Hi, our drive cage is selling well to people who run small servers, and they want to swap 2.5-inch drives while the machine is on. I need a hot-swap tray for it, about 100,000 a year, for no more than 2 euros in parts and assembly. We're a plastics moulder: a mould can have one slide at most, and the bench has hand presses but no glue or welding.

The cage is fixed. It's 70.8 mm wide inside, with 22 mm of height per tray. The tray's front face stands 4 mm ahead of the cage's front edge, and the drive's rear end must sit 116.5 mm behind that face to reach the backplane. Beside the socket you can go 5 mm past the drive. The left wall has a tall slot, 5 mm long, starting 2.6 mm behind its front edge. You may use it, but don't reach more than 3 mm past the wall's inner face. The backplane's status lamp sits 21.5 mm left of centre and 1.8 mm below the drive's underside, and it has to be seen from the front.

Drives follow SFF-8201, weigh about 75 g and give off up to 4 W. Fans draw air in from the front; keep its rise within 15 K. Most drives are 9.5 mm high. Those must go in without tools and stay put when the tray is turned over. Other heights up to 15 mm may need tools. The connector takes 25 N to plug or unplug, but nobody should need more than 10 N of finger force. People will also yank the thing, so allow for 30 N. You should see from a step away if a tray isn't locked. Keep it under 40 g empty, good for 500 swaps, and use UL 94 V-0 for any plastic piece over 4 g.

The designer's answer:

**What the cage leaves me**

The drive is nominally 69.85 mm wide and may reach 70.1. In a 70.8 mm cage that leaves 0.35 mm a side, and the tray needs some of it to slide. Side walls are out, so the drive must sit on a floor and be held from below and at its ends. I make the floor 70.2 mm wide, which gives 0.3 mm of play a side.

Lengthwise, 116.5 − 100.45 leaves 16.05 mm in front of the drive for the handle, lock and drive retention.

The floor could be steel. With its vents it covers about 6,000 mm². In 0.6 mm sheet that is 28 g, which leaves 12 g for the whole front, and it needs a press tool and a joint to a plastic bezel. Moulded 2.5 mm thick it weighs about 18 g, and floor, bezel and posts come from one shot. The 2 euro aim settles it: one moulding in V-0 PC-ABS. Three runners, 1 mm high, carry it in the cage and put the drive's underside at 3.5 mm.

**Turning 10 N into 25 N**

A fixed handle with a latch is the simplest front, but the finger must then supply all 25 N. A lever hinged along the bottom edge has at most 22 mm of height to work with. With a 9.6 mm cam arm it needs 25 × 9.6 / 22 = 11 N before friction, which is still too much. So the lever lies across the front on an upright pin at the left, beside the cage's slot.

It reaches 46.4 mm from pin to tip and 9.6 mm from pin to the end of its heel. Shutting takes 25 × 9.6 / 46.4 = 5.2 N before friction; I estimate 6 to 9 N with it. The heel swings into the slot, bears on its front edge and drives the tray home over about 6 mm. A shorter spur ahead of the heel pushes on the cage's front edge when the lever opens, and that unplugs the drive.

The lever opens 50 degrees, until the heel's back meets the thickened end of the bezel wall. I size for a 30 N pull at the tip. That is 30 × 46.4 = 1,392 N·mm, or about 210 N on a stop 6.6 mm from the pin. At the bore the lever sees roughly 25 MPa. PC-ABS yields at about 55 MPa, but the bore's notch effect has still to be worked out. The pin is 3 mm steel, held in the sill below and in a boss on the roof above, because a pin held at one end only would lean under that load.

A torsion spring round the pin pushes the lever open. Once the catch lets go on a seated tray, the tip springs out about 6 mm before the spur meets the cage. That shows the tray is unlocked and gives the finger something to pull.

**A lock that a pull can't open**

The catch sits right of the lever's tip and rocks on its own 2 mm pin. Its tooth overlaps the lever by 1 mm. The pin stands behind the tooth, but also 2.2 mm to the right of the tooth's end, so with a square tooth a pull on the lever would rock the catch open. The break-even slant is 2.2 in 6.0, or 20 degrees. I undercut the tooth by 22 degrees, and a pull then draws it shut.

Pressing the grooved corner turns the catch 16 degrees and clears the lever by about 0.5 mm. The shutting lever has to push the catch aside, so the spring is weak. Wound from 0.4 mm wire it would press on the lever's tip with about 5 N, and shutting would take up to 12 N. In 0.3 mm wire it gives 0.23 N/mm × 4 mm = 0.9 N at rest, which is about 0.7 N at the finger, rising to about 1 N as the catch is pressed in. A knock may free the lever, and then only the connector holds the tray. That stays open: a knock test must show whether the catch needs balancing about its pin. The catch is acetal, because it rubs on a steel pin and on the lever without grease. It weighs well under 4 g, so the V-0 rule doesn't reach it.

Tip and tooth end in slopes. Between flat ends, the catch spring's 1.3 N at a friction coefficient of 0.2 would hold the tip with 0.3 N, just short of locking. The torsion spring gives only about 0.4 N there (18 N·mm / 46.4 mm), which is too close. The tip therefore slopes at 19 degrees, and the catch spring adds 1.3 × tan 8° = 0.2 N outward after friction instead of holding it.

**Holding a drive with no walls**

Four screws would hold any drive, but the brief rules out tools for the 9.5 mm ones. Instead, two pegs stand in the drive's front pair of bottom holes, two posts stand behind its rear corners, and a clip hooks over its front edge. A separate steel clip would cost a piece and a bench step, so I mould the clip into the tray.

It is 20 mm wide and 0.9 mm thick at the top, on a 1.2 mm foot that bends with it. The drive's edge pushes it 0.5 mm aside, which I estimate gives 3 N down and back against the posts.

The posts take the 25 N of unplugging; the pegs and clip take the plugging. If one 2 mm peg takes all 25 N at its tip, 2.4 mm up, its stress is 60 N·mm / 0.785 mm³ = 76 MPa. That is too much for a moulded peg, so the pegs are steel.

For other heights, two M3 × 4 screws go up through oblong holes near the rear. The floor is 1.9 mm thick under their heads, so they enter the drive by 2.1 mm of the 2.5 mm allowed. The heads lie flush with the floor's underside.

**Air and light through a busy front**

At 4 W and 15 K the drive needs 0.22 l/s. Seven slits in the lever, 4.3 × 6 mm each, open 177 mm², so air passes them at about 1.2 m/s. Notches in the bezel's roof and wall let it out over the drive, and six vents open the floor.

The lamp's position puts the light's path under the floor. A clear polycarbonate guide, 3 × 1.4 mm, slides into a groove there, over three straps, and shows through the bezel's sill. The floor above it is only 1 mm thick.

**Moulds, steel and bench**

At 100,000 a year, moulds pay for every plastic piece. One slide each is the limit. The tray spends its slide on the bezel's recess, the lever on its hollow back and slits, the catch on its grip grooves. Everything else must form in the line of draw, so there is a window above each strap and one below the clip's barb. 

The bezel's top is a separate ribbed cover, which hides the bosses and pin ends from the front. With no glue on the bench, two hooks snap it into the roof and four studs press into hexagonal sockets.

Both pins and the pegs are cold headed from wire, with knurls that press 0.1 mm tight. Turning them would cost more for no gain. The springs are wound from wire, and only the screws are bought as standard.

The bench presses in the pegs, snaps on the cover and slides the light guide in from the rear. The torsion spring goes into the lever, both go into the bezel from the front, and the pin is pressed up from below. The catch spring, catch and catch pin follow.

**Against the brief**

- Cage fit: met. Height is 20.0 mm of 22, the tray ends 3.8 mm behind the drive of 5 allowed, and the heel reaches 2.2 mm past the wall's face, or 2.5 mm with the tray against that wall, of 3 allowed.
- Mass: met, about 30 g of 40.
- Finger force: to be tested. I estimate 6 to 9 N to shut against the connector, 5 to 7 N to eject and about 1 N at the catch. In shutting, the 19-degree slope on the lever's tip must also push the catch aside against its spring's 1.3 N. With 11 degrees for friction that adds 1.3 × tan 30° = 0.8 N. The torsion spring pushes back with another 0.4 N, which makes 7.2 to 10.2 N, just over the limit at its upper end, so the heel must be shortened. Pressing a drive under its clip takes about 10 N, which leaves nothing in hand, so the clip's arm must be made softer and its hold worked out anew.
- 30 N yank: to be tested. The wall's end takes the heel edgewise, at an estimated 29 MPa under 30 N.
- Unlocked tray visible: to be tested. A freed tip stands about 6 mm out, and on the slopes both springs push it that way, with 0.4 + 0.2 = 0.6 N. Only where the rounded edges of tip and tooth pass each other, over about 0.1 mm of travel, may friction still hold the tip just short of locking. If it does, those edges must be sharper.
- 9.5 mm drive, no tools: met for fitting. Staying put upside down is to be tested, because nothing hooks over the drive's rear end; only the clip's push against the posts holds it there, and creep will weaken that. If the drive slips, the posts need barbs.
- Other heights: met, with screws; the tallest reaches 3.5 + 15 = 18.5 mm of 22. A drive 12.5 or 15 mm high holds the clip 0.9 mm aside for good, so creep needs a test.
- Air rise: to be tested. The slits open only about an eighth of the front, the price of a solid cover, sill and catch, and a 15 mm drive covers part of the outlets. Short of 0.22 l/s, the cover needs slits too.
- Lamp seen from the front: path provided; brightness to be tested.
- V-0 over 4 g: not shown yet. Tray, cover and lever are all V-0 PC-ABS, but the rating depends on thickness, and the grade's UL card must cover the clip's 0.9 mm. The catch, under 3 g, and the light guide, under 1 g, are exempt.
- 500 swaps: to be tested.
- One slide, no glue or welding: met.
- 2 euros: not costed; parts and bench time must be priced before release. The moulded-in clip, headed pins and snap-on cover serve it.

design.py (build123d, millimetres) builds the pieces and their assembly, and ends with product, the parts list, where each made piece names the folder of its shop programs. Its other words: bodies: what moves as one, the first standing still; joins: how the copies of a body hold; joints: a tree, each at 0 in the pose drawn; after: joints that move first; holds_by: the pair that keeps a setting, or hand, or load; stops: copies that meet at the end of a range; springs: their two ends; order: each copy with the way it comes from, and how far; show: about six seconds of the product at work; comes_out: pulls right out; prop: only held or worked on; part_of: the larger machine; yearly: how many are made in a year; spec: the ratings, loads, sizes and flows of such a product; tools: tool points with their payload.

FILE: design.py
"""Hot-swap tray for one 2.5-inch drive: y = 0 is the bezel's face, z = 0 its underside."""
from math import cos, radians, sin, tan

from build123d import *


DRAFT, PLAY = 0.5, 0.2
LOW = (Align.CENTER, Align.CENTER, Align.MIN)
FRONT = (Align.CENTER, Align.MIN)

# Drive and its seat, to SFF-8201
DRIVE_W, DRIVE_L, DRIVE_H, DRIVE_REAR = 69.85, 100.45, 9.5, 116.5
DRIVE_FRONT, DRIVE_EDGE, LID_T = DRIVE_REAR - DRIVE_L, 0.3, 0.8
HOLE_X, SIDE_HOLE_Z, M3, M3_DEPTH = 61.72 / 2, 3, 3, 3.5
SCREW_Y, PEG_Y = DRIVE_REAR - 14, DRIVE_REAR - 90.6
SIDES = (-1, 1)
LID_SCREWS = [(side * x, y) for x, y in ((27.3, 20.9), (31.6, 108.5)) for side in SIDES]
LID_SCREW_D, LID_SCREW_HEAD_D, LID_SCREW_SUNK = 2, 4.48, 0.3  # ISO 10642 M2
SCREW_L, SCREW_HEAD_D, SCREW_HEAD_H, SCREW_SEAT = 4, 7, 0.6, 0.6  # enters the drive by 2.1 of the 2.5 allowed
PLUG_X = 4.8  # middle of the SATA plug, SFF-8223

# Floor
FLOOR_X, FLOOR_UNDER, FLOOR_TOP = 35.1, 1, 3.5
FLOOR_REAR, TAB_REAR, NECK_Y = 110.8, 119.4, 113.2
TAB_X, FORK_W, FORK_GAP, FORK_Y = 27, 9, 3.4, 118
VENTS, VENT_W, VENT_L, VENT_AT, VENT_PITCH = (2, 3), 11, 18, (2.2, 55), (23, 24)
BEVEL_W, BEVEL_Y, BEVEL_RUN = 1.8, (33, 98), 6
SLOT_L, SLOT_W = 6.8, 3.4
PIT_Y, PIT_D, PIT_DEPTH = (27, 96), 2.4, 0.5
POST_W, POST_L, POST_TIP, POST_TOP = 2.3, 2.4, 1.5, 16
POST_Y = DRIVE_REAR
LUG_REAR, LUG_TOP = 120.3, 7.4
LEAD_IN = [(POST_Y, FLOOR_UNDER), (118.5, 1.9), (LUG_REAR + 0.2, 3.4)]

# Light guide under the floor, from the backplane's lamp to the bezel
GUIDE_X, GUIDE_W, GUIDE_H, GUIDE_PLAY = -21.5, 3, 1.4, 0.1
GUIDE_REAR, LENS_W = 115.5, 2.2  # it ends inside the runners' ramps, and its shoulders stop behind the bezel's face
PIP_D, PIP_H = 2.8, 0.85
PIP_Y, PIP_HOLE_D = 112.4, 3.4
WINDOWS, WINDOW_W, WINDOW_L, WINDOW_Y, WINDOW_PITCH = 3, 6.6, 4.7, 68.9, 34.3
STRAP_W, STRAP_L, STRAP_H, STRAP_SHIFT = 8.4, 2, FLOOR_UNDER - GUIDE_PLAY, 1

# Runners, level with the sill's underside, on which the tray slides in the cage
RUNNER_W, RUNNER_RAMP, SILL_RAMP = 1.1, 3.5, (10.8, 12.6)
RUNNERS = [*[(GUIDE_X + side * 3.9, POST_Y) for side in SIDES], (25.4, FLOOR_REAR)]  # x, rear end

# Bezel
BEZEL_X, BEZEL_STEP, BEZEL_REAR, BEZEL_TOP = 34.8, 11.4, 15.6, 16.3
SILL_TOP, SILL_R, ROOF_UNDER, ROOF_Y, ROOF_R = 3.8, 0.8, 15.2, 1.3, 1.2
WALL_Y, CHEEK_X, CHEEK_Y, RIM = 14.4, 33.8, 6.2, 1.5
SILL_POCKETS, SILL_POCKET_H = [(-18.2, -3), (-1.5, 15), (23.5, 33)], 1.5
KEEPER_Y, KEEPER_UNDER = 10.4, 12.3
KEEPERS = [(-16.5, -11, KEEPER_Y), (13.5, 19, KEEPER_Y), (17.6, 21.5, 9.9)]  # left, right, front
BOSS_W, BOSS_Y, BOSS_H = 5.4, (3, 10.6), 1.25
PAD_X, PAD_Y = -15, 12.2
THRUSTS, THRUST_Y = [(-31, -25), (21, 30)], 3.5

# Cover
COVER_W, COVER_H, COVER_BROW, COVER_REAR = 67, 3.7, 2.5, 12.5
COVER_X = BEZEL_X - 0.1 - COVER_W / 2
COVER_WALL, COVER_HOLLOW = 1.2, 1.5
FLUTES, FLUTE_PITCH, FLUTE_W, FLUTE_DEPTH, FLUTE_FALL = 13, 5, 3.1, 0.6, 3
HOOK_X, HOOK_WINDOW = 3 * FLUTE_PITCH, 2.2
HOOK_W, HOOK_T, BARB, BARB_H = 1.9, 1.1, 0.5, 1.2
HOOK_Y, LEDGE_Z = COVER_REAR - HOOK_T, KEEPER_UNDER - PLAY / 2 - BEZEL_TOP
STUDS, STUD_PITCH, STUD_Y, STUD_D, SOCKET_D = 4, 3 * FLUTE_PITCH, 4.9, 2, 4.2

# Pins
LEVER_PIN_D, LEVER_PIN_L, CATCH_PIN_D, CATCH_PIN_L = 3, 17.5, 2, 16
PEG_D, PEG_H = 2, 2.4  # stands in the 2.46 core of the drive's M3 hole, SFF-8201
HEAD_RIM, HEAD_H = 0.8, 0.7
KNURL, GRIP = 0.2, 0.1  # the knurl stands over the shank, which slips through the seat; it is drawn plain

# Lever and catch lie side by side in the bezel; each is drawn about its own pin, shut
FACE_Y, BAR_Z, BAR_H = 0.3, 4.2, 10.4
LEVER_AT, LEVER_OPEN = (-28, 7.6), 50
LEVER_L, LEVER_T, LEVER_WALL = 46.4, 9.7, 2
NOSE_L, KNUCKLE = 5.4, 3.4
LIP, NOTCH_D, LATCH_Y, UNDERCUT = 1.9, 1.6, 5.5, 22
SLITS, SLIT_W, SLIT_H, SLIT_PITCH, SLIT_X = 7, 4.3, 6, 5.3, 24.4
TIP_X = LEVER_AT[0] + LEVER_L
CATCH_AT, CATCH_TURN = (19.4, 12), 16  # with the tooth's undercut, a pull on the lever draws the catch shut
CATCH_X, CATCH_CORNER, CATCH_BULGE = TIP_X + 0.5, 30.7, (32.3, 6)
TOOTH_L, TAIL_X, CORE_X, HUB_H, HUB_STEP = 1.2, 12.8, 21.8, 5.8, (4.4, -3.4)
TOP_POCKET_Y, TOP_POCKETS = 3.4, [(22, 2.6, 3.8, 4.6), (26.9, 4, 6.8, 4.6)]  # x, width, length, depth
GROOVE_H, GROOVE_PITCH = 1.25, 2.25
GROOVE_FLOOR = [(24.5, 0), (28.7, 0.6), (29.5, 3), (34, 5.8)]

# Cam, for the maker's cage, whose left wall stands 0.3 beside the floor and has a slot 5 long behind its front edge.
# The heel bears on the slot's edge to seat and lock the tray, the spur on the front edge to eject it
CAGE_Y, CAGE_SLOT_Y, BACKLASH = 4, 6.6, 1.1
HEEL_L, HEEL_T, HEEL_R, HEEL_CORE, STOP_R = 9.6, 1.8, 1.3, (-5.2, 1.4), 7.8
SPUR_L, SPUR_H, RAKE = 8.2, 8.4, 8

# Notches in the bezel's roof and wall, which let the air out over the drive; the heel swings into the first
OUTLET_W, OUTLET_REAR = 23, 18
OUTLETS = [(-FLOOR_X - 1, LEVER_AT[0], COVER_REAR + 0.5, FLOOR_TOP), (-22, -17, PAD_Y - 0.5, 11), (22.5, 30.5, COVER_REAR, 10),
           (COVER_X - OUTLET_W / 2, COVER_X + OUTLET_W / 2, KEEPER_Y, FLOOR_TOP)]  # left, right, front, bottom

# Spring clip over the drive's front edge, which holds it down and presses it back against the posts
CLIP_W, CLIP_T, CLIP_BARB, CLIP_PRELOAD, CLIP_SLOPE, CLIP_TOP = 20, 0.9, 0.9, 0.5, 25, 15
FOOT_T, FOOT_REAR, TAPER_Z = 1.2, 15.8, 6.5  # the clip's foot bends with its arm, so a taller drive may hold it aside
FOOT_TOP = FLOOR_UNDER + FOOT_T

# Springs
COIL_X, COIL_Y, COIL_Z, COIL_D, COIL_WIRE = 26.3, 2.4, 6.2, 3.2, 0.3  # weak, as the shutting lever pushes the catch aside
COIL_L, COIL_FREE, COIL_TURNS = WALL_Y - COIL_Y, 16, 14
WIRE, WIND_R, WIND_PITCH, WIND_TURNS = 0.6, 2.1, 0.65, 7
WALL_LEG_ANGLE, LEVER_LEG_ANGLE, WIND_PRELOAD = 22, 28, 30
WIND_ANGLE = 360 * WIND_TURNS + 180 - WALL_LEG_ANGLE - LEVER_LEG_ANGLE - LEVER_OPEN
WIND_H = WIND_PITCH * WIND_ANGLE / 360
WIND_Z = BAR_Z + (BAR_H - WIND_H) / 2


def across(y):
    """The upright plane at y, seen from the front."""
    return Plane.XZ.offset(-y)


def leg_length(reach, angle):
    """A leg of the lever spring that ends on a face at this reach from the pin."""
    return (reach - (WIND_R + WIRE / 2) * cos(radians(angle))) / sin(radians(angle))


WALL_LEG = leg_length(PAD_Y - 0.1 - LEVER_AT[1], WALL_LEG_ANGLE)
LEVER_LEG = leg_length(LEVER_AT[1] - FACE_Y - LEVER_WALL, LEVER_LEG_ANGLE)


def bezel_recess():
    """The room for lever and catch, and the light guide's port."""
    middle, height = (SILL_TOP + ROOF_UNDER) / 2, ROOF_UNDER - SILL_TOP
    with BuildPart() as recess:
        for right, depth in ((CHEEK_X, WALL_Y), (FLOOR_X + 2, CHEEK_Y)):
            with BuildSketch(across(0)), Locations((-FLOOR_X - 2, middle)):
                Rectangle(FLOOR_X + 2 + right, height, align=(Align.MIN, Align.CENTER))
            extrude(amount=-depth, taper=DRAFT)
        with BuildSketch(across(0)), Locations((GUIDE_X, STRAP_H)):
            Rectangle(LENS_W + 2 * GUIDE_PLAY, GUIDE_H + 2 * GUIDE_PLAY, align=FRONT)
        extrude(amount=-RIM - GUIDE_PLAY)
        # The wall's thickened end, on which the open lever's heel bears edgewise
        with BuildSketch(Plane.XY.offset(BEZEL_TOP)):
            Polygon((LEVER_AT[0], BEZEL_REAR), (LEVER_AT[0], PAD_Y + 1.3), (LEVER_AT[0] + 1.3, PAD_Y), (PAD_X - 4, PAD_Y), (PAD_X, BEZEL_REAR), align=None)
        extrude(amount=-BEZEL_TOP, taper=-DRAFT, mode=Mode.SUBTRACT)
        # Thrust pads under and over lever and catch
        for left, right in THRUSTS:
            with BuildSketch(across(WALL_Y)), Locations(((left + right) / 2, BAR_Z + BAR_H / 2)):
                Rectangle(right - left, height + 1)
                Rectangle(right - left, BAR_H + PLAY, mode=Mode.SUBTRACT)
            extrude(amount=WALL_Y - THRUST_Y, taper=DRAFT, mode=Mode.SUBTRACT)
        # Keepers for the cover's hooks and the catch's pin, the second also the shut lever's stop
        for left, right, front in KEEPERS:
            with BuildSketch(across(WALL_Y)), Locations(((left + right) / 2, KEEPER_UNDER)):
                Rectangle(right - left, ROOF_UNDER + 0.3 - KEEPER_UNDER, align=FRONT)
            extrude(amount=WALL_Y - front, taper=DRAFT, mode=Mode.SUBTRACT)
        # Spigot on which the catch spring sits snugly
        with BuildSketch(across(WALL_Y)), Locations((COIL_X, COIL_Z)):
            Circle(COIL_D / 2 - COIL_WIRE)
        extrude(amount=3, taper=8, mode=Mode.SUBTRACT)
    return recess.part


def air_outlets():
    """Notches through the rear of the roof and down into the wall"""
    with BuildPart() as outlets:
        for left, right, front, bottom in OUTLETS:
            with BuildSketch(Plane.XY.offset(BEZEL_TOP)), Locations(((left + right) / 2, front)):
                RectangleRounded(right - left, OUTLET_REAR - front, 0.8, align=FRONT)
            extrude(amount=bottom - BEZEL_TOP, taper=DRAFT)
    return outlets.part


def underside_hollows():
    """Pockets, the light guide's groove, the seats of pins and screws, vents and the rear lead-in."""
    with BuildPart() as hollows:
        # Pockets in the sill and groove
        with BuildSketch():
            for left, right in SILL_POCKETS:
                with Locations(((left + right) / 2, BEZEL_STEP / 2)):
                    RectangleRounded(right - left, BEZEL_STEP - 2 * RIM, 1)
        extrude(amount=SILL_POCKET_H, taper=2)
        with BuildSketch(), Locations((GUIDE_X, RIM)):
            Rectangle(GUIDE_W + 3 * GUIDE_PLAY, LUG_REAR - RIM, align=FRONT)
        extrude(amount=FLOOR_UNDER + GUIDE_H + GUIDE_PLAY, taper=1)
        # Press seats, counterbored for the heads
        for d, at in ((LEVER_PIN_D, LEVER_AT), (CATCH_PIN_D, CATCH_AT)):
            with Locations(at):
                Cylinder((d + KNURL - GRIP) / 2, BAR_Z, align=LOW)
                Cylinder((d + PLAY) / 2 + HEAD_RIM, HEAD_H, align=LOW)
        # Flat seats for the heads of the M3 drive screws
        with BuildSketch(Plane.XY.offset(FLOOR_UNDER)), GridLocations(2 * HOLE_X, 0, 2, 1), Locations((0, SCREW_Y)):
            SlotCenterToCenter(SLOT_L - SLOT_W, SCREW_HEAD_D + 2 * PLAY, rotation=90)
        extrude(amount=SCREW_SEAT, taper=1)
        # Vents, screw slots and the hole for the light guide's pip
        with BuildSketch(Plane.XY.offset(FLOOR_UNDER)):
            with Locations(VENT_AT), GridLocations(*VENT_PITCH, *VENTS):
                RectangleRounded(VENT_W, VENT_L, 1)
            with Locations([(side * HOLE_X, SCREW_Y) for side in SIDES]):
                SlotOverall(SLOT_L, SLOT_W, rotation=90)
            with Locations((GUIDE_X, PIP_Y)):
                Circle(PIP_HOLE_D / 2)
        extrude(amount=FLOOR_TOP - FLOOR_UNDER, taper=1)
        # Window that frees the clip's foot and lets air under the floor
        with BuildSketch(), Locations((COVER_X, BEZEL_STEP)):
            Rectangle(OUTLET_W, OUTLET_REAR - BEZEL_STEP, align=FRONT)
        extrude(amount=FLOOR_TOP, taper=1)
        # Lead-in under the rear end
        with BuildSketch(Plane.YZ):
            with BuildLine():
                ThreePointArc(*LEAD_IN)
                Polyline(LEAD_IN[-1], (LEAD_IN[-1][0], FLOOR_UNDER), LEAD_IN[0])
            make_face()
        extrude(amount=FLOOR_X + 1, both=True)
    return hollows.part


def strap_windows():
    """A window over each of the light guide's three straps."""
    with BuildPart() as windows:
        with BuildSketch(Plane.XY.offset(STRAP_H)), Locations((GUIDE_X, WINDOW_Y)), GridLocations(0, WINDOW_PITCH, 1, WINDOWS):
            RectangleRounded(WINDOW_W, WINDOW_L, 0.4)
        extrude(amount=FLOOR_TOP - STRAP_H, taper=-DRAFT)
    return windows.part


def drive_clip():
    """A foot that reaches back from the sill, and an arm that thins as it rises; its barb is drawn into the drive's edge by the preload"""
    back, crest, slope = DRIVE_FRONT - 0.1, DRIVE_FRONT + CLIP_BARB, tan(radians(CLIP_SLOPE))
    barb = [(y, FLOOR_TOP + DRIVE_H + (y - DRIVE_FRONT - DRIVE_EDGE - CLIP_PRELOAD) * slope) for y in (back, crest)]
    with BuildPart() as clip:
        with BuildSketch(Plane.YZ.offset(COVER_X)) as section:
            Polygon((SILL_RAMP[0], 0), (SILL_RAMP[1], FLOOR_UNDER), (FOOT_REAR, FLOOR_UNDER), *barb, (crest, barb[1][1] + 0.3),
                    (back - 0.2, CLIP_TOP), (back - CLIP_T, CLIP_TOP), (back - CLIP_T - 0.1, TAPER_Z), (FOOT_REAR - FOOT_T, FOOT_TOP),
                    (BEZEL_STEP + PLAY, FOOT_TOP), (BEZEL_STEP + PLAY / 2, FLOOR_TOP), (SILL_RAMP[0], FLOOR_TOP), align=None)
            fillet(section.vertices().filter_by_position(Axis.Y, FOOT_TOP - 0.1, FOOT_TOP + 0.1), 0.5)
            fillet(section.vertices().filter_by_position(Axis.X, SILL_RAMP[1] - 0.1, SILL_RAMP[1] + 0.1), 2)
        extrude(amount=CLIP_W / 2, both=True)
        draft(clip.faces().filter_by(Plane.YZ), Plane.XY.offset(FLOOR_UNDER), DRAFT)
    return clip.part

def make_tray():
    under = Plane.XY.offset(FLOOR_UNDER)
    neck_x, fork_left, fork_right = POST_W - FLOOR_X, GUIDE_X - FORK_W / 2, GUIDE_X + FORK_W / 2
    with BuildPart() as tray:
        # Floor, cut away at the rear for the backplane's socket
        with BuildSketch(under) as floor:
            Polygon((-FLOOR_X, BEZEL_STEP), (FLOOR_X, BEZEL_STEP), (FLOOR_X, TAB_REAR), (TAB_X, TAB_REAR), (TAB_X, FLOOR_REAR),
                    (fork_right, FLOOR_REAR), (fork_right, TAB_REAR), (fork_left, TAB_REAR), (fork_left, NECK_Y),
                    (neck_x + 1.5, NECK_Y), (neck_x, POST_Y), (neck_x, TAB_REAR), (-FLOOR_X, TAB_REAR), align=None)
            fillet([v for v in floor.vertices() if abs(v.X) < -neck_x - 1], 0.8)
            with Locations((GUIDE_X, FORK_Y)):
                Rectangle(FORK_GAP, FORK_GAP, align=FRONT, mode=Mode.SUBTRACT)
        extrude(amount=FLOOR_TOP - FLOOR_UNDER)
        draft(tray.faces().filter_by(Axis.Z, reverse=True), under, DRAFT)
        # Bezel: sill, front block and the wider rear block
        with BuildSketch(under) as sill:
            Rectangle(2 * BEZEL_X, SILL_RAMP[1], align=FRONT)
            fillet(sill.vertices().group_by(Axis.Y)[0], SILL_R)
        extrude(amount=-FLOOR_UNDER, taper=DRAFT)
        # Ramps behind the sill and round the boss of the catch's pin
        with BuildSketch(Plane.YZ):
            Polygon((SILL_RAMP[0], 0), (SILL_RAMP[1], 0), (SILL_RAMP[1], FLOOR_UNDER), align=None)
        extrude(amount=FLOOR_X, both=True, mode=Mode.SUBTRACT)
        with Locations(CATCH_AT):
            Cone(CATCH_PIN_D / 2 + RIM, CATCH_PIN_D / 2 + RIM + 1.8, FLOOR_UNDER, align=LOW)
        with BuildSketch(under) as sill:
            Rectangle(2 * BEZEL_X, WALL_Y, align=FRONT)
            fillet(sill.vertices().group_by(Axis.Y)[0], SILL_R)
        extrude(amount=BAR_Z - FLOOR_UNDER, taper=DRAFT)
        with BuildSketch(under) as block, Locations((0, ROOF_Y)):
            Rectangle(2 * BEZEL_X, WALL_Y - ROOF_Y, align=FRONT)
            fillet(block.vertices().group_by(Axis.Y)[0], ROOF_R)
        extrude(amount=BEZEL_TOP - FLOOR_UNDER, taper=DRAFT)
        with BuildSketch(under), Locations((0, BEZEL_STEP)):
            Rectangle(2 * FLOOR_X, BEZEL_REAR - BEZEL_STEP, align=FRONT)
        extrude(amount=BEZEL_TOP - FLOOR_UNDER, taper=DRAFT)
        chamfer(tray.edges().group_by(Axis.Z)[-1].sort_by(Axis.Y)[-1], 0.7)
        fillet(tray.edges().filter_by(Axis.X).filter_by_position(Axis.Z, FLOOR_TOP, FLOOR_TOP).sort_by(Axis.Y)[0], 0.3)
        # Bosses under the cover carry the top of the lever's pin and the cover's studs
        with BuildSketch(Plane.XY.offset(BEZEL_TOP)):
            with Locations((LEVER_AT[0], BOSS_Y[0])):
                RectangleRounded(BOSS_W, BOSS_Y[1] - BOSS_Y[0], 1.5, align=FRONT)
            with Locations((COVER_X, STUD_Y)), GridLocations(STUD_PITCH, 0, STUDS, 1):
                Circle(SOCKET_D / 2)
        extrude(amount=BOSS_H, taper=2)
        add([bezel_recess(), air_outlets()], mode=Mode.SUBTRACT)
        # Holes in the roof for the pins, hexagonal sockets whose flats grip the studs, and holes for the hooks
        with BuildSketch(Plane.XY.offset(BEZEL_TOP + BOSS_H)):
            for d, at in ((LEVER_PIN_D, LEVER_AT), (CATCH_PIN_D, CATCH_AT)):
                with Locations(at):
                    Circle((d + PLAY / 2) / 2)
            with Locations((COVER_X, STUD_Y)), GridLocations(STUD_PITCH, 0, STUDS, 1):
                RegularPolygon((STUD_D - GRIP) / 2, 6, major_radius=False)
        extrude(amount=KEEPER_UNDER - BEZEL_TOP - BOSS_H - 0.1, mode=Mode.SUBTRACT)
        with BuildSketch(Plane.XY.offset(KEEPER_UNDER - 0.1)), Locations((COVER_X, HOOK_Y)), GridLocations(2 * HOOK_X, 0, 2, 1):
            Rectangle(HOOK_W + 2 * PLAY, HOOK_T + BARB + PLAY, align=FRONT)
        extrude(amount=BEZEL_TOP - KEEPER_UNDER + 0.1, taper=-DRAFT, mode=Mode.SUBTRACT)
        # Rear posts, each on a lug
        with BuildSketch(under), Locations((0, POST_Y)), GridLocations(2 * FLOOR_X - POST_W, 0, 2, 1):
            Rectangle(POST_W, LUG_REAR - POST_Y, align=FRONT)
        extrude(amount=LUG_TOP - FLOOR_UNDER, taper=DRAFT)
        rise = POST_TOP - FLOOR_UNDER
        lean = rise * tan(radians(DRAFT))
        for side in SIDES:
            for z, inset, length in ((0, 0, POST_L), (rise, lean, POST_TIP)):
                with BuildSketch(under.offset(z)), Locations((side * (FLOOR_X - POST_W / 2), POST_Y + inset)):
                    Rectangle(POST_W - 2 * inset, length, align=FRONT)
            loft()
        tips = tray.edges().filter_by_position(Axis.Y, POST_Y, LUG_REAR).group_by(Axis.Z)[-1]
        chamfer(tips.group_by(Axis.Y)[0], 0.7)
        # Finger bevels along both edges
        for side in SIDES:
            with BuildSketch(Plane.XY.offset(FLOOR_TOP)):
                outer, inner = side * (FLOOR_X + PLAY), side * (FLOOR_X - BEVEL_W)
                Polygon((outer, BEVEL_Y[0]), (outer, BEVEL_Y[1]), (inner, BEVEL_Y[1] - BEVEL_RUN), (inner, BEVEL_Y[0] + BEVEL_RUN), align=None)
            extrude(amount=2 * BEVEL_W, dir=(side, 0, -0.9), mode=Mode.SUBTRACT)
        add(underside_hollows(), mode=Mode.SUBTRACT)
        add(drive_clip())
        with Locations([(VENT_AT[0], y, FLOOR_TOP) for y in PIT_Y]):
            Hole(PIT_D / 2, PIT_DEPTH)
        # Press seats of the pegs, counterbored for their collars
        with Locations([(side * HOLE_X, PEG_Y, FLOOR_TOP) for side in SIDES]):
            CounterBoreHole((PEG_D + KNURL - GRIP) / 2, (PEG_D + GRIP) / 2 + HEAD_RIM, HEAD_H, FLOOR_TOP)
        # Runners, ramped at the rear
        for x, rear in RUNNERS:
            for z, width, end in ((0, RUNNER_W - PLAY, rear - RUNNER_RAMP), (FLOOR_UNDER, RUNNER_W, rear)):
                with BuildSketch(Plane.XY.offset(z)), Locations((x, BEZEL_STEP - 1)):
                    Rectangle(width, end - BEZEL_STEP + 1, align=FRONT)
            loft()
        # Bevelled straps from runner to runner carry the light guide
        with BuildSketch(under), Locations((GUIDE_X, WINDOW_Y + STRAP_SHIFT)), GridLocations(0, WINDOW_PITCH, 1, WINDOWS):
            Rectangle(STRAP_W, STRAP_L)
        extrude(amount=-FLOOR_UNDER, taper=25)
        add(strap_windows(), mode=Mode.SUBTRACT)
    return tray.part

def cover_windows():
    """A window over each hook's barb."""
    with BuildPart() as windows:
        with BuildSketch(Plane.XY.offset(LEDGE_Z)), Locations((0, HOOK_Y - HOOK_WINDOW)), GridLocations(2 * HOOK_X, 0, 2, 1):
            Rectangle(HOOK_WINDOW, HOOK_WINDOW, align=FRONT)
        extrude(amount=COVER_H - LEDGE_Z, taper=-DRAFT)
    return windows.part


def cover_hollow():
    """The cover's hollow underside, open at the rear for the hooks and the air"""
    with BuildPart() as hollow:
        with BuildSketch():
            with Locations((0, ROOF_Y + COVER_WALL)):
                RectangleRounded(COVER_W - 2 * COVER_WALL, COVER_REAR - ROOF_Y - 2 * COVER_WALL, 0.6, align=FRONT)
            with Locations((0, COVER_REAR - 1)):
                Rectangle(2 * HOOK_X + HOOK_W + 2.4, 3)
        extrude(amount=COVER_HOLLOW, taper=2)
    return hollow.part


def make_cover():
    depth = COVER_REAR - ROOF_Y
    with BuildPart() as cover:
        with BuildSketch() as plan, Locations((0, ROOF_Y)):
            Rectangle(COVER_W, depth, align=FRONT)
            fillet(plan.vertices().group_by(Axis.Y)[0], ROOF_R)
        extrude(amount=COVER_H + 1, taper=1)
        # The top arches down to a rounded brow
        with BuildSketch(Plane.YZ):
            with BuildLine():
                Polyline((ROOF_Y, COVER_BROW), (ROOF_Y, 0), (COVER_REAR, 0), (COVER_REAR, COVER_H), (ROOF_Y + 0.6 * depth, COVER_H))
                TangentArc((ROOF_Y + 0.6 * depth, COVER_H), (ROOF_Y, COVER_BROW), tangent=(-1, 0))
            make_face()
        extrude(amount=COVER_W / 2, both=True, mode=Mode.INTERSECT)
        rim = cover.edges().filter_by_position(Axis.Z, COVER_BROW - 0.1, COVER_H + 0.1)
        fillet([e for e in rim if e.center().Y < ROOF_Y + 0.5 or abs(e.center().X) > COVER_W / 2 - 1], 0.7)
        # Flutes, which fall toward the brow and leave the ribs standing
        with BuildSketch(across(COVER_REAR)) as flutes, Locations((0, COVER_H - FLUTE_DEPTH)), GridLocations(FLUTE_PITCH, 0, FLUTES, 1):
            Polygon((-FLUTE_W / 2, 0), (FLUTE_W / 2, 0), (FLUTE_W / 2 + 0.7, 1.1), (-FLUTE_W / 2 - 0.7, 1.1), align=None)
            fillet(flutes.vertices().group_by(Axis.Y)[0], 0.8)
        extrude(amount=COVER_REAR, dir=(0, -1, -tan(radians(FLUTE_FALL))), mode=Mode.SUBTRACT)
        add(cover_hollow(), mode=Mode.SUBTRACT)
        # Hooks, whose barbs the windows leave standing
        with BuildSketch(Plane.XY.offset(COVER_HOLLOW)), Locations((0, HOOK_Y - BARB)), GridLocations(2 * HOOK_X, 0, 2, 1):
            Rectangle(HOOK_W, HOOK_T + BARB - 0.03, align=FRONT)
        extrude(amount=LEDGE_Z - BARB_H - COVER_HOLLOW, taper=DRAFT)
        chamfer(cover.edges().group_by(Axis.Z)[0].group_by(Axis.Y)[0], 0.7)
        add(cover_windows(), mode=Mode.SUBTRACT)
        # Studs, pressed into the roof, hold the front down
        with Locations((0, STUD_Y, ROOF_UNDER - BEZEL_TOP)), GridLocations(STUD_PITCH, 0, STUDS, 1):
            Cylinder(STUD_D / 2, BEZEL_TOP - ROOF_UNDER + COVER_HOLLOW, align=LOW)
        chamfer(cover.edges(Select.LAST).filter_by(GeomType.CIRCLE).group_by(Axis.Z)[0], PLAY)
    return cover.part


def lever_hollow():
    """The channel in the lever's back, which houses its spring, and the air slits in its face"""
    floor, left, right = FACE_Y + LEVER_WALL - LEVER_AT[1], -WIND_R - WIRE / 2 - PLAY, LEVER_L - NOTCH_D - LEVER_WALL
    with BuildPart() as hollow:
        with BuildSketch(across(floor)), Locations(((left + right) / 2, BAR_H / 2)):
            RectangleRounded(right - left, BAR_H - 2 * LEVER_WALL, 0.6)
        extrude(amount=floor - KNUCKLE - 1, taper=-DRAFT)
        with BuildSketch(across(floor)), Locations((SLIT_X, BAR_H / 2)), GridLocations(SLIT_PITCH, 0, SLITS, 1):
            RectangleRounded(SLIT_W, SLIT_H, 0.8)
        extrude(amount=LEVER_WALL + 0.5, taper=1)
        # A rib and the channel's end hold the coil in line with the bore until the pin is in
        with BuildSketch(across(floor)), Locations((-1, BAR_H / 2)):
            Rectangle(2 * WIND_R, 1.2)
        extrude(amount=floor - left, taper=DRAFT, mode=Mode.SUBTRACT)
    return hollow.part


def spur_step():
    """The spur is lower than the lever"""
    with BuildPart() as step:
        with BuildSketch(Plane.XY.offset(SPUR_H)), Locations((-NOSE_L, CAGE_SLOT_Y - LEVER_AT[1] - HEEL_R - 0.5)):
            Rectangle(NOSE_L, LEVER_T, align=Align.MAX)
        extrude(amount=BAR_H - SPUR_H, taper=-1)
    return step.part


def make_lever():
    face, latch = FACE_Y - LEVER_AT[1], LATCH_Y - LEVER_AT[1]
    back, notch = face + LEVER_T, LEVER_L - NOTCH_D
    heel, spur = CAGE_SLOT_Y - LEVER_AT[1], CAGE_Y - BACKLASH - LEVER_AT[1]
    root = [(-NOSE_L, y + (length - NOSE_L) * tan(radians(RAKE))) for y, length in ((heel, HEEL_L), (spur, SPUR_L))]
    # The tip slopes back from its latching edge, so the catch spring throws an unlocked lever out.
    # The heel's back points at the pin, and lies on the end of the bezel's wall when the lever is open
    turn = radians(LEVER_OPEN)
    stop = [(-r * sin(turn), r * cos(turn)) for r in (KNUCKLE / cos(turn), STOP_R)]
    with BuildPart() as lever:
        with BuildSketch(Plane.XY.offset(BAR_H)) as plan:
            Polygon((-SPUR_L, face), (LEVER_L, face), (LEVER_L, face + LIP), (notch, face + 2 * LIP),
                    (notch, latch + NOTCH_D * tan(radians(UNDERCUT))), (LEVER_L, latch),
                    (LEVER_L - 1.4, back - 0.4), (LEVER_L - 2.8, back), (2 * KNUCKLE, back), (KNUCKLE, KNUCKLE),
                    *stop, (-HEEL_L, heel + HEEL_T), (-HEEL_L, heel), *root, (-SPUR_L, spur), align=None)
            fillet(plan.vertices().filter_by_position(Axis.X, -HEEL_L, -NOSE_L - 0.2), 0.5)
            fillet(plan.vertices().filter_by_position(Axis.X, -NOSE_L - 0.1, -NOSE_L + 0.1), HEEL_R)
            fillet(plan.vertices().filter_by_position(Axis.X, -NOSE_L + 1, 2 * KNUCKLE + 1), 1)
            fillet(plan.vertices().filter_by_position(Axis.X, LEVER_L / 2, LEVER_L), 0.2)
        extrude(amount=-BAR_H, taper=DRAFT)
        add([lever_hollow(), spur_step()], mode=Mode.SUBTRACT)
        Hole((LEVER_PIN_D + PLAY) / 2)
        # A cored hole keeps the heel's walls even
        with BuildSketch(), Locations(HEEL_CORE):
            Circle(0.8)
        extrude(amount=BAR_H, taper=DRAFT, mode=Mode.SUBTRACT)
    return lever.part


def catch_grooves():
    """Three grip grooves round the catch's corner."""
    with BuildPart() as grooves:
        for row in (-1, 0, 1):
            with BuildSketch(Plane.XY.offset(BAR_H / 2 + row * GROOVE_PITCH)), Locations((-CATCH_AT[0], -CATCH_AT[1])):
                Polygon(*GROOVE_FLOOR, (GROOVE_FLOOR[-1][0], -2), (GROOVE_FLOOR[0][0], -2), align=None)
            extrude(amount=-GROOVE_H / 2, taper=35)
        mirror(about=Plane.XY.offset(BAR_H / 2))
    return grooves.part


def catch_pockets():
    """The spring's tunnel and a cored pocket, both open below"""
    with BuildPart() as pockets:
        with BuildSketch(), Locations((COIL_X - CATCH_AT[0], COIL_Y - CATCH_AT[1])):
            RectangleRounded(COIL_D + 4 * PLAY, COIL_L, 0.4, align=FRONT)
        extrude(amount=COIL_Z - SILL_TOP + COIL_D / 2 + PLAY, taper=DRAFT)
        with BuildSketch(), Locations((CORE_X - CATCH_AT[0], COIL_Y - CATCH_AT[1])):
            RectangleRounded(2.2, 7.4, 0.6, align=FRONT)
        extrude(amount=HUB_H - 1.6, taper=DRAFT)
    return pockets.part


def make_catch():
    tooth, under = TIP_X - TOOTH_L, tan(radians(UNDERCUT))
    # The tail lies on the bezel wall at rest, and the slanted back when the catch is pressed
    slope, reach = tan(radians(CATCH_TURN)), (WALL_Y - CATCH_AT[1]) / cos(radians(CATCH_TURN))
    back = [(CATCH_AT[0] + x, CATCH_AT[1] + reach - x * slope) for x in (11, 2)]
    with BuildPart() as catch:
        with BuildSketch() as plan, Locations((-CATCH_AT[0], -CATCH_AT[1])):
            Polygon((CATCH_X, FACE_Y), (CATCH_CORNER, FACE_Y), CATCH_BULGE, *back, (CATCH_AT[0], WALL_Y - PLAY), (TAIL_X + 1.5, WALL_Y), (TAIL_X, WALL_Y),
                    (TAIL_X, WALL_Y - 1.8), (TAIL_X + 2, WALL_Y - 1.8), (CATCH_X, CATCH_AT[1] - 3.3), (CATCH_X, LATCH_Y - (CATCH_X - TIP_X) * under),
                    (tooth, LATCH_Y + TOOTH_L * under), (tooth + 0.3, LATCH_Y - 1), (CATCH_X, FACE_Y + LIP + 0.3), align=None)
            fillet(plan.vertices().sort_by(Axis.X)[-1], 5)
            fillet(plan.vertices().group_by(Axis.Y)[0].sort_by(Axis.X)[-1], 0.9)
            fillet(plan.vertices().filter_by_position(Axis.X, TAIL_X - CATCH_AT[0], CATCH_X - CATCH_AT[0]).sort_by(Axis.Y)[:-2], 0.2)
        extrude(amount=BAR_H)
        draft(catch.faces().filter_by(Axis.Z, reverse=True), Plane.XY, DRAFT)
        # The hub is lower, to pass under the cover's hook; two pockets keep the walls even
        with BuildSketch(Plane.XY.offset(HUB_H)), Locations(HUB_STEP):
            Rectangle(14, 8, align=(Align.MAX, Align.MIN))
        extrude(amount=BAR_H - HUB_H, taper=-1, mode=Mode.SUBTRACT)
        for x, width, length, depth in TOP_POCKETS:
            with BuildSketch(Plane.XY.offset(BAR_H)), Locations((x - CATCH_AT[0], TOP_POCKET_Y - CATCH_AT[1])):
                RectangleRounded(width, length, 0.8, align=FRONT)
            extrude(amount=-depth, taper=1, mode=Mode.SUBTRACT)
        add([catch_pockets(), catch_grooves()], mode=Mode.SUBTRACT)
        Hole((CATCH_PIN_D + PLAY) / 2)
    return catch.part


def make_light_guide():
    with BuildPart() as guide:
        with BuildSketch(Plane.XY.offset(GUIDE_H)):
            Rectangle(LENS_W, RIM + 1, align=FRONT)
            with Locations((0, RIM)):
                Rectangle(GUIDE_W, GUIDE_REAR - GUIDE_PLAY - RIM, align=FRONT)
        extrude(amount=-GUIDE_H, taper=1)
        with BuildSketch(Plane.XY.offset(GUIDE_H)), Locations((0, PIP_Y - GUIDE_PLAY)):
            Circle(PIP_D / 2)
        extrude(amount=PIP_H)
        # The pip's sloping front leads it in, and its square back holds
        with BuildSketch(Plane.YZ), Locations((PIP_Y - GUIDE_PLAY, GUIDE_H)):
            Polygon((-PIP_D / 2 - PLAY, 0), (PIP_D / 4, PIP_H), (-PIP_D / 2 - PLAY, PIP_H), align=None)
        extrude(amount=PIP_D, both=True, mode=Mode.SUBTRACT)
    return guide.part


def pin_profile(d, length):
    """Half the section of a flat-headed pin with a knurled neck and a long point, as (radius, height) from the head's face."""
    head, neck = d / 2 + HEAD_RIM, (d + KNURL) / 2
    return [(0, 0), (head - 0.2, 0), (head, 0.2), (head, HEAD_H), (neck, HEAD_H), (neck, SILL_TOP - 0.3), (d / 2, SILL_TOP),
            (d / 2, length - 0.7), (d / 2 - 0.4, length), (0, length)]


def peg_profile():
    """Half the section of a peg, from its knurled foot up through the collar, which lies flush in the floor."""
    top, collar, foot = FLOOR_TOP - FLOOR_UNDER, PEG_D / 2 + HEAD_RIM, (PEG_D + KNURL) / 2
    return [(0, 0), (foot - 0.2, 0), (foot, 0.3), (foot, top - HEAD_H), (collar, top - HEAD_H), (collar, top), (PEG_D / 2, top),
            (PEG_D / 2, top + PEG_H - 0.5), (PEG_D / 2 - 0.3, top + PEG_H), (0, top + PEG_H)]


LEVER_PIN_PROFILE = pin_profile(LEVER_PIN_D, LEVER_PIN_L)
CATCH_PIN_PROFILE = pin_profile(CATCH_PIN_D, CATCH_PIN_L)


def turned(profile):
    with BuildPart() as part:
        with BuildSketch(Plane.XZ):
            Polygon(*profile, align=None)
        revolve(axis=Axis.Z)
    return part.part


def make_lever_pin():
    return turned(LEVER_PIN_PROFILE)


def make_catch_pin():
    return turned(CATCH_PIN_PROFILE)


def make_drive_peg():
    return turned(peg_profile())


def lever_spring_path():
    """From the tip on the bezel wall, round the pin, to the tip inside the open lever."""
    with BuildLine() as path:
        coil = Helix(WIND_PITCH, WIND_H, WIND_R)
        TangentArc(coil @ 0 - (0, WALL_LEG, 0), coil @ 0, tangent=-(coil % 0), tangent_from_first=False)
        TangentArc(coil @ 1, coil @ 1 + Vector(0, LEVER_LEG).rotate(Axis.Z, WIND_ANGLE), tangent=coil % 1)
    return Rot(Z=90 + WALL_LEG_ANGLE) * path.wire()


def make_lever_spring():
    path = lever_spring_path()
    with BuildPart() as spring:
        with BuildSketch(Plane(path @ 0, z_dir=path % 0)):
            Circle(WIRE / 2)
        sweep(path=path)
    return spring.part


def make_catch_spring():
    with BuildPart() as spring:
        Cylinder(COIL_D / 2, COIL_L, align=LOW)
        Hole(COIL_D / 2 - COIL_WIRE)
    return spring.part


def make_screw(d, length, head, key):
    """Head up, over the shank; head is its outline from the axis down to the shank, as (radius, height)."""
    with BuildPart() as screw:
        add(turned([*head, (d / 2, 0.1 * d - length), (0.4 * d, -length), (0, -length)]))
        with BuildSketch(Plane.XY.offset(head[0][1])):
            RegularPolygon(key / 2, 6, major_radius=False)
        extrude(amount=-0.6 * key, mode=Mode.SUBTRACT)
    return screw.part


def make_drive_screw():
    return make_screw(M3, SCREW_L, [(0, SCREW_HEAD_H), (SCREW_HEAD_D / 2, SCREW_HEAD_H), (SCREW_HEAD_D / 2, 0), (M3 / 2, 0)], 1.5)


def make_lid_screw():
    return make_screw(LID_SCREW_D, 4, [(0, 0), (LID_SCREW_HEAD_D / 2, 0), (LID_SCREW_D / 2, (LID_SCREW_D - LID_SCREW_HEAD_D) / 2)], 1.3)

def make_drive():
    with BuildPart() as drive:
        with BuildSketch() as plan, Locations((0, DRIVE_FRONT)):
            RectangleRounded(DRIVE_W, DRIVE_L, 1.5, align=FRONT)
        extrude(amount=DRIVE_H)
        chamfer(drive.edges().group_by(Axis.Z)[-1], DRIVE_EDGE)
        # Seam under the lid
        with BuildSketch(Plane.XY.offset(DRIVE_H - LID_T)):
            add(plan.sketch)
            offset(amount=-0.15, mode=Mode.SUBTRACT)
        extrude(amount=-0.15, mode=Mode.SUBTRACT)
        # M3 holes to SFF-8201, four in the sides and four below
        for side in SIDES:
            with Locations((side * HOLE_X, PEG_Y), (side * HOLE_X, SCREW_Y)):
                Hole(M3 / 2, M3_DEPTH)
            with Locations(Plane.YZ.offset(side * DRIVE_W / 2)), Locations((PEG_Y, SIDE_HOLE_Z), (SCREW_Y, SIDE_HOLE_Z)):
                CounterSinkHole(M3 / 2, M3 / 2 + 0.2, 2.2, counter_sink_angle=90)
        with Locations([(x, y, DRIVE_H - LID_SCREW_SUNK) for x, y in LID_SCREWS]):
            CounterSinkHole(LID_SCREW_D / 2, LID_SCREW_HEAD_D / 2, 5, counter_sink_angle=90)
        # SATA plug: a recess with its two tongues
        with BuildSketch(across(DRIVE_REAR)):
            with Locations((PLUG_X, 0)):
                Rectangle(44, 5.5, align=FRONT)
            with Locations((PLUG_X, 3.5)):
                Rectangle(33.4, 1.2, mode=Mode.SUBTRACT)
                with Locations((-5, 0)):
                    Rectangle(2.4, 1.2)
        extrude(amount=5, mode=Mode.SUBTRACT)
    return drive.part


if __name__ == "__main__":
    peg, screw, lid_screw = make_drive_peg(), make_drive_screw(), make_lid_screw()
    assembly = Compound(children=[
        Location() * make_tray(),  # Tray-1
        Location((COVER_X, 0, BEZEL_TOP)) * make_cover(),  # Cover-1
        Location((*LEVER_AT, BAR_Z), (0, 0, -LEVER_OPEN)) * make_lever(),  # Lever-1
        Location((*CATCH_AT, BAR_Z)) * make_catch(),  # Catch-1
        Location((GUIDE_X, GUIDE_PLAY, FLOOR_UNDER)) * make_light_guide(),  # Light guide-1
        Location((*LEVER_AT, 0)) * make_lever_pin(),  # Lever pin-1
        Location((*CATCH_AT, 0)) * make_catch_pin(),  # Catch pin-1
        *[Location((side * HOLE_X, PEG_Y, FLOOR_UNDER)) * peg for side in SIDES],  # Drive peg
        Location((*LEVER_AT, WIND_Z)) * make_lever_spring(),  # Lever spring-1
        Location((COIL_X, COIL_Y, COIL_Z), (-90, 0, 0)) * make_catch_spring(),  # Catch spring-1
        Location((0, 0, FLOOR_TOP)) * make_drive(),  # Drive-1
        *[Location((x, y, FLOOR_TOP + DRIVE_H - LID_SCREW_SUNK)) * lid_screw for x, y in LID_SCREWS],  # Drive lid screw
        *[Location((side * HOLE_X, SCREW_Y, FLOOR_UNDER + SCREW_SEAT), (180, 0, 0)) * screw for side in SIDES],  # Drive screw
    ])

LEVER_SHUT = LEVER_OPEN + 0.5
WALL_TIP, LEVER_TIP = [list(lever_spring_path() @ end + Vector(*LEVER_AT, WIND_Z)) for end in (0, 1)]
UP, DOWN, FORWARD, BACK = [0, 0, 1], [0, 0, -1], [0, -1, 0], [0, 1, 0]
LID = [f"Drive lid screw-{n}" for n in range(1, 5)]
DRIVE_THREADS = [{"male": False, "d": M3, "pitch": 0.5, "from": [side * HOLE_X, SCREW_Y, 0], "to": [side * HOLE_X, SCREW_Y, M3_DEPTH]} for side in SIDES]
DRIVE_THREADS += [{"male": False, "d": LID_SCREW_D, "pitch": 0.4, "from": [x, y, DRIVE_H - 1.5], "to": [x, y, DRIVE_H - 5]} for x, y in LID_SCREWS]

product = {
    "name": "2.5-inch hot-swap drive tray",
    "yearly": 100000,
    "part_of": "drive cage",
    "pieces": {
        "Tray": {"folder": "tray", "material": "PC-ABS V0", "finish": "black plastic"},
        "Cover": {"folder": "cover", "material": "PC-ABS V0", "finish": "black plastic"},
        "Lever": {"folder": "lever", "material": "PC-ABS V0", "finish": "black plastic"},
        "Catch": {"folder": "catch", "material": "acetal (POM)", "finish": "black plastic"},
        "Light guide": {"folder": "light_guide", "material": "PC", "finish": "clear"},
        "Lever pin": {"folder": "lever_pin", "material": "cold-heading steel C10C", "finish": "zinc steel"},
        "Catch pin": {"folder": "catch_pin", "material": "cold-heading steel C10C", "finish": "zinc steel"},
        "Drive peg": {"folder": "drive_peg", "material": "cold-heading steel C10C", "finish": "blackened steel"},
        "Lever spring": {"folder": "lever_spring", "material": "stainless spring steel 301", "finish": "stainless steel"},
        "Catch spring": {"folder": "catch_spring", "material": "spring steel", "finish": "steel"},
        "Drive screw": {"bought": "wafer-head drive screw M3 x 4, head 7 x 0.6, with nylon locking patch", "material": "bolt steel 23MnB4", "finish": "zinc steel",
                        "threads": [{"male": True, "d": M3, "pitch": 0.5, "from": [0, 0, 0], "to": [0, 0, -SCREW_L]}]},
        "Drive": {"bought": "2.5-inch SATA solid-state drive, 9.5 mm, 5 V 4 W", "prop": True, "material": "aluminium A380", "finish": "#46444a paint", "grams": 75,
                  "threads": DRIVE_THREADS},
        "Drive lid screw": {"bought": "ISO10642 M2x4", "prop": True, "finish": "chrome"},
    },
    "bodies": {"tray": ["Tray-1"], "lever": ["Lever-1"], "catch": ["Catch-1"], "left screw": ["Drive screw-1"], "right screw": ["Drive screw-2"]},
    "joins": [
        *[[copy, "Tray-1", "snap"] for copy in ("Cover-1", "Light guide-1", "Drive-1")],
        *[[copy, "Tray-1", "press"] for copy in ("Cover-1", "Lever pin-1", "Catch pin-1", "Drive peg-1", "Drive peg-2")],
    ],
    "joints": [
        {"name": "catch", "type": "hinge", "on": "tray", "moves": "catch", "at": [*CATCH_AT, BAR_Z], "axis": UP, "range": [0, CATCH_TURN]},
        # The catch is pressed only to open; in shutting, the slope on the lever's tip pushes it aside
        {"name": "lever", "type": "hinge", "on": "tray", "moves": "lever", "at": [*LEVER_AT, BAR_Z], "axis": UP, "range": [0, LEVER_SHUT],
         "after": {"catch": CATCH_TURN}, "holds_by": ["Catch-1", "Lever-1"]},
        *[{"name": name, "type": "screw", "on": "tray", "moves": name, "at": [side * HOLE_X, SCREW_Y, FLOOR_UNDER], "axis": DOWN,
           "pitch": 0.5, "range": [0, 5 * 360], "comes_out": True} for side, name in zip(SIDES, ("left screw", "right screw"))],
    ],
    "stops": [
        *[{"joint": "catch", "at": at, "between": ["Catch-1", "Tray-1"]} for at in (0, CATCH_TURN)],
        *[{"joint": "lever", "at": at, "between": ["Lever-1", "Tray-1"]} for at in (0, LEVER_SHUT)],
    ],
    "springs": [
        {"copy": "Lever spring-1", "from": ["tray", WALL_TIP], "to": ["lever", LEVER_TIP]},
        {"copy": "Catch spring-1", "from": ["catch", [COIL_X, COIL_Y, COIL_Z]], "to": ["tray", [COIL_X, WALL_Y, COIL_Z]]},
    ],
    "order": [
        {"put": ["Tray-1"]},
        {"put": ["Drive peg-1", "Drive peg-2"], "from": UP, "travel": 10},
        {"put": ["Cover-1"], "from": UP, "travel": 10},
        {"put": ["Light guide-1"], "from": BACK, "travel": 125},
        {"group": "lever", "steps": [{"put": ["Lever-1"]}, {"put": ["Lever spring-1"], "from": [sin(radians(LEVER_OPEN)), cos(radians(LEVER_OPEN)), 0], "travel": 15}]},
        {"put": ["@lever"], "from": FORWARD, "travel": 25},
        {"put": ["Lever pin-1"], "from": DOWN, "travel": 20},
        {"put": ["Catch spring-1"], "from": FORWARD, "travel": 20},
        {"put": ["Catch-1"], "from": FORWARD, "travel": 20},
        {"put": ["Catch pin-1"], "from": DOWN, "travel": 20},
        {"group": "drive", "steps": [{"put": ["Drive-1"]}, {"put": LID, "from": UP, "travel": 8}]},
        {"put": ["@drive"], "from": UP, "travel": 20},
        {"put": ["Drive screw-1", "Drive screw-2"], "from": DOWN, "travel": 10},
    ],
    "show": [
        {"move": {"lever": LEVER_OPEN - 8}, "seconds": 1.4},
        {"move": {"catch": CATCH_TURN}, "seconds": 0.3},
        {"move": {"lever": LEVER_SHUT}, "seconds": 0.4},
        {"move": {"catch": 0}, "seconds": 0.2},
        {"move": {"lever": LEVER_OPEN}, "seconds": 1.5},
        {"move": {"catch": CATCH_TURN}, "seconds": 0.8},
        {"move": {"lever": 0}, "seconds": 0.8},
        {"move": {"catch": 0}, "seconds": 0.5},
    ],

    "spec": {
        "mates": [["Tray-1", "drive 2.5 bay"], ["Drive-1", "drive 2.5"]],
        # The tray comes out by hand and a 9.5 drive clips in; the screws, for shipping and other heights, are fitted on the bench
        "swap": {"pull": FORWARD, "grip": "Lever-1", "release": "catch", "tools": False},
        "air": {"in": FORWARD, "watts": 4, "rise": 15},
        "grams": 30,
        "loads": [{"joint": "lever", "newtons": 30}, {"joint": "catch", "newtons": 30}],
    },
}
